Our laboratory customers fill 8- and 12-channel hand pipettes from an open trough that they use once and throw away. We want our own 50 mL reagent reservoir, sold sterile in a sealed bag.

1. Hold 50 mL on a level bench with at least 4 mm left to the brim. The opening must be at least 40 mm wide for free pouring from a bottle.
2. Serve a row of 8 or 12 tips at 9 mm pitch. Twelve tips span 99 mm between outer centres, and each tip end is about 1 mm across. All must reach the last liquid together. A row that touches down off line must slide into place, at friction up to 0.4.
3. Leave no more than 0.5 mL behind while the tips still stand in 1 mm of liquid.
4. Take a 10 N push from a row of tips without a crack or lasting dent.
5. Stand without rocking on a flat bench. It must also be carried full between finger and thumb, with a pinch of up to 5 N.
6. Measure no more than 175 x 85 mm on the bench, to suit our bags, and 30 mm high, so that short tips reach the bottom.
7. Weigh 10 g or less if possible; customers count their plastic waste.
8. Nest for handling before bagging: twenty in no more than 320 mm, parting by hand without sticking.
9. Give a flat area of 70 x 10 mm to write on, and a separate 35 x 7 mm for a customer's mark that we can change without a new tool.
10. Suit buffers, media, dilute bleach and brief contact with ethanol, at 4 to 60 °C. It is sterilised in its bag by 25 kGy of gamma radiation and must not pierce the bag. No autoclaving.
11. Volume is 3 million a year. This is a cheap disposable, and cost decides most orders.

We are a plastic labware maker with moulding, forming, cutting and clean-room packing, and outside suppliers for tools, resin, sheet, film, print and irradiation.

The designer's answer:

**1. What the trough has to withstand**

The liquid is a small load: 50 mL weighs 0.5 N. Two hand loads size the wall:
- 10 N down through a row of tips. On eight tips that is 1.25 N each.
- 5 N across the width, when the full trough is carried.

The geometry is set by the 12-tip row, the 0.5 mL remainder and the 30 mm height. The mass goal and the price both call for as little plastic as possible.

**2. One trough, with a floor that narrows twice**

A separate well under each tip would hold a remainder in every well, and the levels could differ. One unbroken trough gives all tips the same level and takes 8 or 12 of them.

- *Flat floor.* A floor 12 mm wide and 105 mm long holds 1.3 mL at 1 mm depth. That misses the 0.5 mL limit.
- *Plain V.* With a 44 mm mouth and 26 mm depth it leaves very little behind, but it holds only about 49 mL with the required 4 mm to the brim. It would have to grow wider or taller, and heavier.
- *Chosen.* Long walls 35° from upright run down to a floor 12 mm wide, which falls at 30° from both sides into a channel of 2 mm radius.

At 1 mm depth the pool has a section of about 2.8 mm². Over 106 mm that is 0.3 mL. The floor is the flattest surface a stray tip can meet between the mouth and the channel, and tan 30° is 0.58, above the friction of 0.4, so the tip slides down.

**3. Length for twelve tips, volume for 50 mL**

Between its end blends the channel is level for 104.4 mm. Twelve tips cover 99 + 1 = 100 mm, which leaves 2.2 mm at each end.

The end walls stand steeper than the sides, at 26° from upright. At 35° the mouth would have to be 11 mm longer for the same channel. The mouth comes out at 131 x 44 mm.

Filled to 6 mm under the rim, the part above the floor holds 16.84 x (1,306 + 4 x 2,783 + 4,454) / 6 = 47,400 mm³, and the floor adds 2.2 mL. So 50 mL stands just under 6 mm below the brim. Brim volume is about 80 mL.

**4. Sheet or moulding**

The surface is about 25,700 mm². An injection moulding with a 1 mm wall would weigh 25,700 x 1.0 x 1.04 / 1,000 = 27 g. A formed sheet with a mean wall of 0.5 mm weighs about 13 g. For a throwaway product that settles it: one thermoformed skin, with the underside hollow.

The material is white high-impact polystyrene. It forms easily, shrinks little, and should tolerate the listed reagents and the radiation dose. Polypropylene would add autoclaving, which nobody asks for, and is harder to form evenly.

**5. Standing on the flange, not on the channel**

The skin runs from the basin over a flat rim and down a skirt to a flange of 156 x 77 mm. The folded rim works as a beam, and the flange holds the foot of the skirt in shape.

If the channel touched the bench first, the trough would rock on it. Its underside therefore sits 0.5 mm above the flange's underside. With a forming allowance of ±0.5 mm, the gap stays between 0 and 1 mm.

The shell carries the tips' push itself. It should sink about 0.2 mm at 10 N, with stress near 12 MPa at the mean wall of 0.5 mm, against a yield of 20 MPa or more. If the channel thins to 0.3 mm, as the last basin corners may, the stress could reach 12 x (0.5 / 0.3)² = 33 MPa and dent it. Forming must therefore leave at least 0.39 mm under the tips, or the sheet must be thicker. These are estimates, still to be tested.

**6. A rim that is wide on one side**

Centring the basin would split the spare rim into two strips about 10 mm wide, too narrow for a 10 mm label once the edges are rounded. The basin sits 4.5 mm behind the middle instead. That leaves 5.25 mm of rim at the back and 14.25 mm in front, of which about 12 mm is flat.

A panel of 39 x 9 mm, 0.2 mm deep, takes the customer's mark at the left of this band. An exchangeable insert in the tool forms it. To its right about 88 mm stays free for writing.

**7. Shells that nest but do not wedge**

The skirt has 4° of draft. Without a stop, nested skirts of 0.5 mm wall would wedge at a pitch of 0.5 / sin 4° = 7.2 mm. Where the sheet has kept its full 0.8 mm, they would wedge at 11.5 mm.

A notch in each corner of the skirt forms an inward ledge 14 mm up. It lands on the rim corner of the shell below at about 13.2 mm pitch. The skirts are then 13.2 x sin 4° − 0.5 = 0.4 mm apart, and still about 0.1 mm apart at full sheet thickness. Air can enter, so the shells should part freely.

The notch is 1.25 mm deep at the ledge and fades out 2 mm under the rim, so the rim corner stays whole as a landing. This makes an undercut of just under 0.5 mm, which is what we allow for stripping off the tool while warm.

**8. What forming asks of the shape**

- At 3 million a year, eight forms per stroke and 10 s a stroke take about 1,040 hours. One tool is enough.
- The sheet is drawn by vacuum over a raised tool with a sunk basin. The underside lies on the tool, so the liquid side does not touch it.
- The basin is 26 mm deep and 44 mm wide, a ratio of 0.6, which a 0.8 mm sheet can follow.
- A mean wall of 0.5 mm takes about 16,000 mm² of 0.8 mm sheet, and the flange outline covers only 12,000 mm². The rest must be drawn in from wide gaps between the forms, which is to be tested.
- We expect about 0.7 mm of wall at the rim and 0.3 mm in the last basin corners. Basin blends of 1 mm or more, and rim edges of 1.3 mm radius, limit local thinning.
- There are no ribs or bosses, because a single sheet cannot form them as solid features.
- The flange is flat so that a die can trim it. Its corners have 7.5 mm radius, to spare the bag.

**9. Making**

- Reservoir: white HIPS sheet from the roll, thermoformed eight up, then die-trimmed round the flange.
- Bought in: sheet, bag film and irradiation.

**10. From tool to case**

1. Form, strip warm and trim in the clean room.
2. Inspect for holes, specks and warp; leak-test samples.
3. Nest for transport to the bagging line.
4. Separate, blow off dust, bag and seal.
5. Pack in cases and irradiate.

**11. Check against the brief**

| Need | Verdict |
|---|---|
| 50 mL, 4 mm to brim, 40 mm opening | Met: nearly 6 mm; 44 mm |
| Twelve tips together | Met in length: 2.2 mm spare at each end; how level the formed channel is, to be tested |
| Stray tips slide into place | Met on the basin's slopes: tan 30° = 0.58 against 0.4; a row set down on the flat rim stays there |
| 0.5 mL left at 1 mm depth | Met by geometry if the channel is level: 0.3 mL; its sag and beading on the plastic to be tested |
| 10 N push | Open: needs 0.39 mm of wall under the tips, then a test |
| No rocking | To be tested on formed shells; nominal gap 0.5 mm |
| 5 N pinch when full | To be tested; estimated to close 1.6 mm just under the rim, about 4.8 mm at mid-skirt |
| 175 x 85 x 30 mm | Met: 156 x 77 x 27 mm |
| 10 g | Missed: 13 g |
| Twenty in 320 mm | Met: 27 + 19 x 13.2 = 278 mm |
| Parting by hand | To be tested |
| Writing area and mark | Met: about 88 x 12 mm, and a 39 x 9 mm panel |
| Reagents, 4 to 60 °C, radiation, bag | Material chosen for them; to be tested, with the push repeated at 60 °C |
| 3 million a year | Met on forming time: about 1,040 hours; bagging and irradiation to be planned |
| Low cost | Not costed; sheet, forming, packing and irradiation to be priced before release |

The mass goal is missed. Reaching 10 g needs a mean wall of 0.37 mm. Bending stiffness falls with the cube of thickness, to 0.41 of its value, so the same pinch could close the rim by up to about 3.9 mm. The thinnest corners would drop to about 0.22 mm. Under the tips the stress could rise to 12 / 0.74² = 22 MPa, which a yield of 20 MPa would no longer cover. With the present wall, 10 g would take a quarter less surface, and a skirt cut down that far would no longer hold the channel off the bench. The buyer must therefore be asked before release whether 13 g will do; there is no answer yet.

Other weak spots:
- The middle of the skirt is about three times as soft as the rim, and a hard grip there can crease it. The pinch test must cover this spot; if it creases, the skirt needs formed flutes.
- A full trough spills when tilted lengthwise by about 5°. If carrying trials show spills, the rim must rise; 3 mm of height is left.
- All 10 N on a single tip may leave a faint mark.

design.py (build123d, millimetres) builds the pieces and their assembly, and ends with product, the parts list, where each made piece names the folder of its shop programs. Its other words: bodies: what moves as one, the first standing still; order: each copy with the way it comes from, and how far; carries: the load of its use; yearly: how many are made in a year; spec: the ratings, loads, sizes and flows of such a product.

FILE: design.py
from math import cos, radians, tan

from build123d import *


WALL = 0.5  # mean wall of the formed sheet, from 0.7 at the rim to 0.3 in the last corners
HEIGHT = 27
FLANGE_L, FLANGE_W, FLANGE_R = 156, 77, 7.5
RIM_L, RIM_W, RIM_R = 141.5, 63.5, 7.5
DRAFT = 4  # nested skirts stay apart even where the sheet has not thinned
EDGE_R, BLEND_R = 1.3, 1

# The basin lies behind the middle and leaves a wide band in front to write on.
BASIN_Y = 4.5
MOUTH_L, MOUTH_W, MOUTH_R = 131, 44, 4.5
SIDE_ANGLE, END_ANGLE = 35, 26  # the front slope and left end wall mirror their opposites
CORNER_R = 1.5
FLOOR_FALL, CHANNEL_R = 30, 2  # tips slide down the floor into a rounded channel
BENCH_GAP = 0.5  # the channel stays clear of the bench, so that the shell stands on its flange and does not rock
CHANNEL_Z = BENCH_GAP + WALL

# Stacking notches lean out and fade under the rim, so that their ledges land on the whole corners of the shell below.
LEDGE_Z, LEDGE_FALL, ROOT_R = 14, 25, 0.3
NOTCH_DEPTH, NOTCH_LEAN = 1.25, 2.5  # an undercut of 0.5, as much as strips off the tool

# Shallow marking panel in the wide band.
PANEL_L, PANEL_W, PANEL_R = 39, 9, 1
PANEL_DEPTH = 0.2
PANEL_X, PANEL_Y = -44.5, -25.5


def run(rise, angle):
    return rise * tan(radians(angle))


def across(depth, angle):
    return depth / cos(radians(angle))


def basin(depth):
    """The room for the liquid, grown by depth."""
    length = MOUTH_L + 2 * across(depth, END_ANGLE)
    width = MOUTH_W + 2 * across(depth, SIDE_ANGLE)
    apex = CHANNEL_Z + CHANNEL_R - across(CHANNEL_R, FLOOR_FALL)
    edge = apex + run(MOUTH_W, FLOOR_FALL)
    with BuildPart() as room:
        with BuildSketch(Plane.XY.offset(HEIGHT)):
            RectangleRounded(length, width, MOUTH_R + depth)
        with BuildSketch():
            RectangleRounded(length - 2 * run(HEIGHT, END_ANGLE), width - 2 * run(HEIGHT, SIDE_ANGLE), CORNER_R + depth)
        loft(ruled=True)
        with BuildSketch(Plane.YZ) as floor:
            Polygon((0, apex), (MOUTH_W, edge), (MOUTH_W, HEIGHT), (-MOUTH_W, HEIGHT), (-MOUTH_W, edge), align=None)
            fillet(floor.vertices().sort_by(Axis.Y)[0], CHANNEL_R)
            offset(amount=depth)
        extrude(amount=MOUTH_L, both=True, mode=Mode.INTERSECT)
        fillet(room.edges(Select.NEW), BLEND_R + depth)
    return room.part


def notches(depth):
    """The corner cuts that leave the stacking ledges, grown by depth."""
    root = RIM_R + run(HEIGHT - LEDGE_Z, DRAFT) - NOTCH_DEPTH
    diagonal = Plane((RIM_L / 2 - RIM_R, RIM_W / 2 - RIM_R, 0), x_dir=(1, 1, 0), z_dir=(1, -1, 0))
    with BuildPart() as cuts:
        with BuildSketch(diagonal) as cut:
            Polygon((root, LEDGE_Z), (root + RIM_R, LEDGE_Z - run(RIM_R, LEDGE_FALL)), (root + RIM_R, HEIGHT),
                    (root + run(HEIGHT - LEDGE_Z, NOTCH_LEAN), HEIGHT), align=None)
            fillet(cut.vertices().sort_by_distance((root, LEDGE_Z))[0], ROOT_R)
            offset(amount=depth)
        extrude(amount=2 * RIM_R, both=True)
        mirror(about=Plane.YZ)
        mirror(about=Plane.XZ)
    return cuts.part


def form(depth):
    """The solid under the sheet: depth 0 reaches its upper face, depth WALL its underside, which lies on the tool."""
    flare = run(HEIGHT, DRAFT) - across(depth, DRAFT)
    with BuildPart() as body:
        # Skirt, basin and rim
        with BuildSketch():
            RectangleRounded(RIM_L + 2 * flare, RIM_W + 2 * flare, RIM_R + flare)
        extrude(amount=HEIGHT - depth, taper=DRAFT)
        with Locations((0, BASIN_Y)):
            add(basin(depth), mode=Mode.SUBTRACT)
        fillet(body.edges().group_by(Axis.Z)[-1], EDGE_R - depth)
        # Flange
        with BuildSketch(Plane.XY.offset(-WALL)):
            RectangleRounded(FLANGE_L, FLANGE_W, FLANGE_R)
        extrude(amount=2 * WALL - depth)
        flange = body.faces().filter_by(Plane.XY).sort_by(Axis.Z)[1]
        fillet(flange.inner_wires()[0].edges(), BLEND_R + depth)
        # Stacking notches
        add(notches(depth), mode=Mode.SUBTRACT)
        fillet(body.edges(Select.NEW), EDGE_R - depth)
        # Marking panel
        with BuildSketch(Plane.XY.offset(HEIGHT - depth)):
            with Locations((PANEL_X, PANEL_Y)):
                RectangleRounded(PANEL_L, PANEL_W, PANEL_R)
        extrude(amount=-PANEL_DEPTH, taper=45, mode=Mode.SUBTRACT)
    return body.part


def make_reservoir():
    with BuildPart() as reservoir:
        add(form(0))
        add(form(WALL), mode=Mode.SUBTRACT)  # hollow underside
    return reservoir.part


if __name__ == "__main__":
    assembly = Compound(children=[
        Location() * make_reservoir(),  # Reservoir-1
    ])

GRAMS, MILLILITRES = 13, 50
EMPTY_N, LIQUID_N = GRAMS * 0.0098, MILLILITRES * 0.0098
FULL_N = EMPTY_N + LIQUID_N
SLIDE_N = 0.35 * FULL_N
TIP_DROP, PUSH_N, PUSH_GIVE = HEIGHT - CHANNEL_Z, 10, 0.22  # the channel gives a little under the row of tips
CHANNEL = [0, BASIN_Y, CHANNEL_Z]
GRIP_DOWN, GRIP_N, GRIP_GIVE = 3, 5, 1.6  # pinch just under the rim, with 5 N at most; the skirt below is three times as soft
GRIP = [0, -RIM_W / 2 - run(GRIP_DOWN, DRAFT), HEIGHT - GRIP_DOWN]


def act(name, mate, by, curve):
    """A move of the whole reservoir, pinched across its rim; curve in mm and N, or in degrees and N mm for a turn."""
    return {"act": name, "mate": mate, "from": curve[0][0], "to": curve[-1][0], "grip": "Reservoir-1", "at": GRIP,
            "by": by, "curve": curve, "source": "worked"}


product = {
    "name": "50 mL reagent reservoir",
    "yearly": 3000000,
    "pieces": {"Reservoir": {"folder": "reservoir", "material": "HIPS", "finish": "white plastic"}},
    "bodies": {"shell": ["Reservoir-1"]},
    "order": [{"put": ["Reservoir-1"]}],
    "carries": [{"on": ["Reservoir-1"], "newtons": LIQUID_N}],
    "spec": {
        "size": [FLANGE_L, FLANGE_W, HEIGHT],
        "grams": GRAMS,
        "mates": [["Reservoir-1", "pitch 9"]],  # one unbroken channel takes the row of 8 or 12 tips
        "wetted": ["Reservoir-1"],
        "meets": ["water", "ethanol", "bleach"],  # single use; irradiated in its bag, never autoclaved
        "range_c": [4, 60],
        "loads": [{"on": "Reservoir-1", "newtons": PUSH_N, "way": [0, 0, -1], "at": CHANNEL}],  # tips pushed home
        "acts": [
            act("pinch across the rim", "fingers", ["rim and basin as a spring"], [[0, 0], [GRIP_GIVE, GRIP_N]]),
            act("take one off the stack", "reservoir below", ["weight"], [[0, 0], [1, EMPTY_N], [30, EMPTY_N]]),
            act("set down", "bench", ["weight"], [[30, -EMPTY_N], [1, -EMPTY_N], [0, 0]]),
            act("lift", "bench", ["weight"], [[0, 0], [1, EMPTY_N], [50, EMPTY_N]]),
            act("slide into line, filled", "bench", ["flange friction"], [[0, 0], [0.5, 1.2 * SLIDE_N], [2, SLIDE_N], [50, SLIDE_N]]),
            # The hand moves the pipette down from the rim, and the reservoir stands still on the bench.
            {"act": "lower tips into the channel", "mate": "multichannel pipette", "from": 0, "to": TIP_DROP + PUSH_GIVE,
             "hold": "Reservoir-1", "by": ["basin and rim as a spring"], "source": "worked",
             "curve": [[0, 0], [TIP_DROP, 0], [TIP_DROP + PUSH_GIVE, PUSH_N]]},
            act("carry, filled", "bench", ["weight", "liquid"], [[0, 0], [1, FULL_N], [50, FULL_N]]),
            # It turns about the line of the pinch: the liquid runs to the low end and pulls it on, and is gone at 60 degrees.
            act("turn 90 degrees about the pinch and pour off", "waste beaker", ["weight", "liquid"],
                [[0, 0], [5, -4.3], [10, -6.2], [15, -5.9], [30, -2.1], [45, 0], [60, 1.1], [90, 1.3]]) | {"axis": [0, 1, 0]},
        ],
    },
}
